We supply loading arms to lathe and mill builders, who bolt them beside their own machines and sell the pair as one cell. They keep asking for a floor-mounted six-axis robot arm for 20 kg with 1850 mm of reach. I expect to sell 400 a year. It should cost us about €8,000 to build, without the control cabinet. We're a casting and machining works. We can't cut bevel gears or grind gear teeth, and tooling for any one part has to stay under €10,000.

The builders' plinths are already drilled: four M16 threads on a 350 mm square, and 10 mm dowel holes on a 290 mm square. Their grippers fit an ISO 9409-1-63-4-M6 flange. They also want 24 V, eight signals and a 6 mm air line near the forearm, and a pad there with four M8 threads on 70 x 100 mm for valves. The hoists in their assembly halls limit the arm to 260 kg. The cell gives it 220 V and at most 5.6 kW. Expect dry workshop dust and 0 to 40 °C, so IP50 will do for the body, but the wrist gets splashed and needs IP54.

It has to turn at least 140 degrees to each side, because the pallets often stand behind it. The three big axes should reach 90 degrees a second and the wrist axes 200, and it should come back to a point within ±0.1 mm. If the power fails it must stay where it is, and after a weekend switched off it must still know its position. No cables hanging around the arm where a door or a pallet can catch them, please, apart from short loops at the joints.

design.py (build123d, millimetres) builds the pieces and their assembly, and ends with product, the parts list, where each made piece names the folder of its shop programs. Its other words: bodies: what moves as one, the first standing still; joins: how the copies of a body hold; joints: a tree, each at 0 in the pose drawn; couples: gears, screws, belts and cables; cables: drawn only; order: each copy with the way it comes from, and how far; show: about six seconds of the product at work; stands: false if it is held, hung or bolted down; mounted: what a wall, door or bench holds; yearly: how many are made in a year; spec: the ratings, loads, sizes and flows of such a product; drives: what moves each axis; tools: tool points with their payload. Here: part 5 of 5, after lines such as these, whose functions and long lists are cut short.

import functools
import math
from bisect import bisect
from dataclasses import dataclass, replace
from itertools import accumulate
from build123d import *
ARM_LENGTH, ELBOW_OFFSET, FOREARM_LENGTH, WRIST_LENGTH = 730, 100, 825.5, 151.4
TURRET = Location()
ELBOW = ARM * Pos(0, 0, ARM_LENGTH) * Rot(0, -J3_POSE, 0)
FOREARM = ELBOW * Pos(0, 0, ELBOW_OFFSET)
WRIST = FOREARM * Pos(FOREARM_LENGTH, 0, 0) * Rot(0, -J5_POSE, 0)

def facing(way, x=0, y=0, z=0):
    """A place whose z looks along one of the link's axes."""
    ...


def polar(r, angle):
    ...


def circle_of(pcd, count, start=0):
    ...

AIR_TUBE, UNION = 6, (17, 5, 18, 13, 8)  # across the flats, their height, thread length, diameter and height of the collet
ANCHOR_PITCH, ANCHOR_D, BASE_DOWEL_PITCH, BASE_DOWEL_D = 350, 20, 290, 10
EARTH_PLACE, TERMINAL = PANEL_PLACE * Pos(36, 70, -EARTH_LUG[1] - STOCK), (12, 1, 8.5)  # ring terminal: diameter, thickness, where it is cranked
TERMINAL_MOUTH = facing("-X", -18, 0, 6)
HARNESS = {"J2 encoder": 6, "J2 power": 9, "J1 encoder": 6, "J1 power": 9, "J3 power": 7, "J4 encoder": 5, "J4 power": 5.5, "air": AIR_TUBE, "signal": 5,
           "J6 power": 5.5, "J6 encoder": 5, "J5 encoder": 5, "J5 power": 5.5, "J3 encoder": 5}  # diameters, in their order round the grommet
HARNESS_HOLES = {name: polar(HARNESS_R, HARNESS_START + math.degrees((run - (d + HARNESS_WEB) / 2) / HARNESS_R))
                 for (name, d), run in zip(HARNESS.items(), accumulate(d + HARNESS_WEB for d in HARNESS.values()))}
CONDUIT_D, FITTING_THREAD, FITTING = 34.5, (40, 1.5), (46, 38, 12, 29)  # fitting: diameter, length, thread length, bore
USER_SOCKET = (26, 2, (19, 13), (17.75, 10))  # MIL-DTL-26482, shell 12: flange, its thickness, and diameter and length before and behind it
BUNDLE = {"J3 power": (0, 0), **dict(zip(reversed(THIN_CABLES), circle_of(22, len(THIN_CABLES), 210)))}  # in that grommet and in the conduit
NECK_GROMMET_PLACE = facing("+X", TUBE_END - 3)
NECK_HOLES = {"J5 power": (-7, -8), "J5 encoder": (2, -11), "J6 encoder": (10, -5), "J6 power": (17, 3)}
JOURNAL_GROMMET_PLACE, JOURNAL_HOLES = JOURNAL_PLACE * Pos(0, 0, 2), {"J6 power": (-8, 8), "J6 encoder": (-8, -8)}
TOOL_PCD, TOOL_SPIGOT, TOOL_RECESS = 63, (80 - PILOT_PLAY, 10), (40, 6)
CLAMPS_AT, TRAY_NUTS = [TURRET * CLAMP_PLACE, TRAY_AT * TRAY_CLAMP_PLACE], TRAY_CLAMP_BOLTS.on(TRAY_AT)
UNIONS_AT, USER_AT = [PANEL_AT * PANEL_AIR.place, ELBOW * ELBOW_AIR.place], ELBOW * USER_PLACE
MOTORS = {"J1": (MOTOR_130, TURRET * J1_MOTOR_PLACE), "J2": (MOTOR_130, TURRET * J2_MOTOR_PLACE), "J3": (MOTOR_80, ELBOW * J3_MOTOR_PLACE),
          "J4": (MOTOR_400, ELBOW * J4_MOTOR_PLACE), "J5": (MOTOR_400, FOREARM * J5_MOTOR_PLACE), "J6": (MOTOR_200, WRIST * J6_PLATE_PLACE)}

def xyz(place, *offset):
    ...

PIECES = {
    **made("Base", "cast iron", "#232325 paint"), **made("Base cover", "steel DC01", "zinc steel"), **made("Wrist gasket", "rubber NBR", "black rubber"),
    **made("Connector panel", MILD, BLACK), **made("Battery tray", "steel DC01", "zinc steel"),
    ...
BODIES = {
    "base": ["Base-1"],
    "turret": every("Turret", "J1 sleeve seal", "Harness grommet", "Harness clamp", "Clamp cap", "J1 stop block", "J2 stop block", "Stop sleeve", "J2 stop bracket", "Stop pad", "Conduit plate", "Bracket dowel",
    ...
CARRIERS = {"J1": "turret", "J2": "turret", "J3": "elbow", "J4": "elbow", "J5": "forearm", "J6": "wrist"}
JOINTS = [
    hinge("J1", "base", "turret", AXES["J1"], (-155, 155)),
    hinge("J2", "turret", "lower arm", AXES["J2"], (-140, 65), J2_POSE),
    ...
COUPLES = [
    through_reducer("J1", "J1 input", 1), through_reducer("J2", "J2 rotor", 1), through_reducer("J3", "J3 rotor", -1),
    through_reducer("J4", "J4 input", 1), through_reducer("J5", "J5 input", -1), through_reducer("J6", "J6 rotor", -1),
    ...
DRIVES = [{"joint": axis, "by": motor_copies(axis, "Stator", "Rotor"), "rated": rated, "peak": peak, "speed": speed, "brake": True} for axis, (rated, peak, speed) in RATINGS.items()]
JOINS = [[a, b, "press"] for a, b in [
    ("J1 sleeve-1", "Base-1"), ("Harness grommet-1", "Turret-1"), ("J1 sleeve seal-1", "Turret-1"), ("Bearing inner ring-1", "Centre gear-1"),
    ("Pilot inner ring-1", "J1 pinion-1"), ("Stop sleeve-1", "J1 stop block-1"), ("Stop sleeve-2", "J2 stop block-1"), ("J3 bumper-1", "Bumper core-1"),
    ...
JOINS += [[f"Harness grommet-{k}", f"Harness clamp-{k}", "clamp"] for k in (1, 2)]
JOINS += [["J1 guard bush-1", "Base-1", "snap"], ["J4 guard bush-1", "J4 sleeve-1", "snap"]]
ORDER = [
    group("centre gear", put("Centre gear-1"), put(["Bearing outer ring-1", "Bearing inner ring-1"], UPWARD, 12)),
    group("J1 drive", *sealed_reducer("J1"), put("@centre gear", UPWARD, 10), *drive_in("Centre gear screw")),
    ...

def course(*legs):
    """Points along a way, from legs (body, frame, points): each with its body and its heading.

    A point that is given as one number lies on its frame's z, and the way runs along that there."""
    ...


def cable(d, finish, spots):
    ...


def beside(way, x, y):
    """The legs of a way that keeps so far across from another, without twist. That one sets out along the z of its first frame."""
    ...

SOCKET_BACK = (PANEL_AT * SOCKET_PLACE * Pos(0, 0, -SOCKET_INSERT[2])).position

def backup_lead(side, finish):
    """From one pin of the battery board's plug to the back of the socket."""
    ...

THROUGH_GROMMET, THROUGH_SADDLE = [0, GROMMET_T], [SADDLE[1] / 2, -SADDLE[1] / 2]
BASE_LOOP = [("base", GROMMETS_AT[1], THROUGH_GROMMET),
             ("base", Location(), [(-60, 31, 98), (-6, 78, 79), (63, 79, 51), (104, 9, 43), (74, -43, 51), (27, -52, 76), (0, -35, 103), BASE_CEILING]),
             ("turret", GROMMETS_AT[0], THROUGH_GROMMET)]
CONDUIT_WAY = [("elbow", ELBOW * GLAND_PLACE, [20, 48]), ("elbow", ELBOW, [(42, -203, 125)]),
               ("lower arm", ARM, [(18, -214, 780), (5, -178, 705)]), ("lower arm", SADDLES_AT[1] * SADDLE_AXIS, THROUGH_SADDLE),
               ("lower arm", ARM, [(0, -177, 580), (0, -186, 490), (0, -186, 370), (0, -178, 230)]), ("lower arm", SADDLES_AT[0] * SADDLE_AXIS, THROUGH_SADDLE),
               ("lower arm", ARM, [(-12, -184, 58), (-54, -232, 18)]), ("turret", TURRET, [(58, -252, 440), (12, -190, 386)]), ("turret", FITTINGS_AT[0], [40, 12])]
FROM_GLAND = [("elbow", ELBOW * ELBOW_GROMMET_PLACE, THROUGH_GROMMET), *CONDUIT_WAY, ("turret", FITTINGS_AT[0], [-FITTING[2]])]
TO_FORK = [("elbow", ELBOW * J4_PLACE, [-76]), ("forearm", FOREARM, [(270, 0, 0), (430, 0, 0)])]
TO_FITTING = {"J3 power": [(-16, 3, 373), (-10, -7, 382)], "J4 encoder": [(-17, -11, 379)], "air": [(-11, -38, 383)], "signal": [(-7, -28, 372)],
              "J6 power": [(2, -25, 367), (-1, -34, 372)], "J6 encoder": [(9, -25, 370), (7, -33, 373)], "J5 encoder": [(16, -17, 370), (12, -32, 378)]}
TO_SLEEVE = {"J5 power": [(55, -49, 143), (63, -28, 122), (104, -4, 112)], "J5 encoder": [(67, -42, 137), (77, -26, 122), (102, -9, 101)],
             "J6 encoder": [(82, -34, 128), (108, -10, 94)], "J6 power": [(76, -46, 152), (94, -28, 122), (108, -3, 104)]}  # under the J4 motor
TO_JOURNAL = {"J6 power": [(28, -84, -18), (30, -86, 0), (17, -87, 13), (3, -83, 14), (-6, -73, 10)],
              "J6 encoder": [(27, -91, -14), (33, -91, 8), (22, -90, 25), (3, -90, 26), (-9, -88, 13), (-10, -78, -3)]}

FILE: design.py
TO_J6_MOTOR = {"J6 power": [(-11, -33, 14), (-19, -25, 23), (-31, -19, 27), (-46, -10, 19), (-47, -3, 1), (-37, 0, -9)],
               "J6 encoder": [(-10, -32, -15), (-19, -21, -26), (-34, -8, -28), (-43, 4, -12), (-36, 4, 6)]}
WRIST_BUNDLE = dict(zip(NECK_HOLES, circle_of(9.2, len(NECK_HOLES), 180)))


def through_neck(name):
    hole = FOREARM * NECK_GROMMET_PLACE * Pos(*NECK_HOLES[name])
    return "forearm", hole, [-30, *THROUGH_GROMMET, (0, -10, 38), (0, -46 - 0.75 * NECK_HOLES[name][1], 52)]


def through_journal(name, y):
    """Once round the J5 axis at that y, and through the journal's grommet into the wrist body."""
    hole, coil = JOURNAL_GROMMET_PLACE * Pos(*JOURNAL_HOLES[name]), lambda *turn: [(u, y, v) for u, v in (polar(*spot) for spot in turn)]
    return [("forearm", FOREARM, [(660, y + 3, -28), (740, y, -42)]), ("forearm", FOREARM * Pos(FOREARM_LENGTH), coil((53, -90), (53, -30), (52, 30), (49, 90))),
            ("wrist", WRIST, coil((43, 170), (38, 230), (32, 290)) + TO_JOURNAL[name]), ("wrist", WRIST * hole, THROUGH_GROMMET[::-1]), ("wrist", WRIST, TO_J6_MOTOR[name])]


def lead(name, mouth, *tail, body="elbow", finish="black rubber"):
    """One line of the harness: from the panel round the loop in the base, through the grommets and bundles that hold it, and on its own way to mouth."""
    loop = beside(BASE_LOOP, *HARNESS_HOLES[name])
    if name == "air":
        legs = [("base", UNIONS_AT[0], [-UNION[2]]), ("base", Location(), [(-184, 42, 76)]), *loop]
    else:
        _, across, up = loop[0][1].position - CLAMPS_AT[1].position
        legs = [("base", facing("+X", *SOCKET_BACK + (0, 1.85 * across, 0.68 * up)), [0]), *loop]
    if name in BUNDLE:
        legs += [("turret", TURRET, TO_FITTING.get(name, [])), *beside(FROM_GLAND, *BUNDLE[name])[::-1]]
    if name in NECK_HOLES:
        legs += [("elbow", ELBOW, TO_SLEEVE[name]), *beside(TO_FORK, *WRIST_BUNDLE[name]), through_neck(name)]
    return cable(HARNESS[name], finish, course(*legs, *tail, (body, mouth, [0])))


def motor_lead(name, *tail):
    axis, kind = name.split()
    motor, place = MOTORS[axis]
    return lead(name, place * motor.plugs[kind == "encoder"], *tail, body=CARRIERS[axis])


CABLES = [
    cable(CONDUIT_D, "black plastic", course(*CONDUIT_WAY)),
    motor_lead("J1 power", ("turret", TURRET, [(-26, 18, 398), (-72, 26, 450), (-100, 50, 506)])),
    motor_lead("J1 encoder", ("turret", TURRET, [(-14, 26, 404), (-56, 36, 490), (-73, 62, 560)])),
    motor_lead("J2 power", ("turret", TURRET, [(13, 30, 386), (32, 48, 404), (58, 52, 407), (86, 84, 398), (98, 135, 390), (112, 178, 391)])),
    motor_lead("J2 encoder", ("turret", TURRET, [(21, 26, 398), (34, 49, 418), (58, 54, 422), (84, 88, 416), (94, 160, 412), (112, 228, 419)])),
    motor_lead("J3 power", ("elbow", ELBOW, [(56, -53, 156), (39, -24, 114), (21, 21, 87)])),
    motor_lead("J3 encoder", ("elbow", ELBOW, [(33, -36, 136), (19, -15, 118), (7, 4, 101)])),
    motor_lead("J4 power", ("elbow", ELBOW, [(45, -52, 170), (-21, -30, 177), (-29, -14, 167)])),
    motor_lead("J4 encoder", ("elbow", ELBOW, [(36, -45, 149), (-13, -56, 109), (-46, -36, 128)])),
    motor_lead("J5 power", ("forearm", FOREARM, [(645, -78, 12), (674, -90, 12), (698, -76, 3)])),
    motor_lead("J5 encoder", ("forearm", FOREARM, [(638, -74, -2), (657, -89, -2), (675, -76, 0)])),
    motor_lead("J6 power", *through_journal("J6 power", -84)),
    motor_lead("J6 encoder", *through_journal("J6 encoder", -90.5)),
    lead("signal", USER_AT * facing("-Z", z=-USER_SOCKET[3][1]), ("elbow", ELBOW, [(72, -38, 178), (88, -5, 193), (113, 38, 167), (125, 49, 130)])),
    lead("air", UNIONS_AT[1] * facing("-Z", z=-UNION[2]), ("elbow", ELBOW, [(54, -41, 177), (47, -12, 188), (40, 27, 184)]), finish="blue plastic"),
    cable(4, "#9ab82c plastic", course(("base", Pos(SOCKET_BACK), [(0, 49, -12), (24, 52, -14), (70, 66, -20), (90, 78, -40), (68, 84, -56), (22, 76, -48)]),
                                       ("base", EARTH_PLACE * TERMINAL_MOUTH, [(0, 0, 20), (0, 0, 0)]))),
    backup_lead(1, "red plastic"),
    backup_lead(-1, "black plastic"),
]

product = {
    "name": "Six-axis industrial robot arm, 20 kg, 1850 mm",
    "yearly": 400,
    "pieces": PIECES,
    "bodies": BODIES,
    "joins": JOINS,
    "joints": JOINTS,
    "couples": COUPLES,
    "drives": DRIVES,
    "tools": [{"on": "Tool flange-1", "at": xyz(WRIST, WRIST_LENGTH, 0, 0), "payload_kg": 20}],
    "cables": CABLES,
    "order": ORDER,
    "stands": False,
    "mounted": ["Base-1"],
    "show": [
        {"move": {"J1": -55, "J2": -65, "J3": -10, "J4": 0, "J5": -76, "J6": 0}, "seconds": 1.4},
        {"move": {"J2": -82, "J3": -2, "J5": -67, "J6": 90}, "seconds": 0.6},
        {"move": {"J1": 10, "J2": -25, "J3": 25, "J4": 120, "J5": 30, "J6": -90}, "seconds": 1.3},
        {"move": {"J1": 105, "J2": -72, "J3": -22, "J4": 0, "J5": -57, "J6": 180}, "seconds": 1.4},
        {"move": {"J1": 0, "J2": 0, "J3": 0, "J4": 0, "J5": 0, "J6": 0}, "seconds": 1.4},
    ],
    "spec": {"grams": 230000, "volts": 220, "watts": 5600, "ip": 50, "mates": [["Base-1", f"holes {ANCHOR_PITCH}"], ["Tool flange-1", f"PCD {TOOL_PCD}"]]},
}
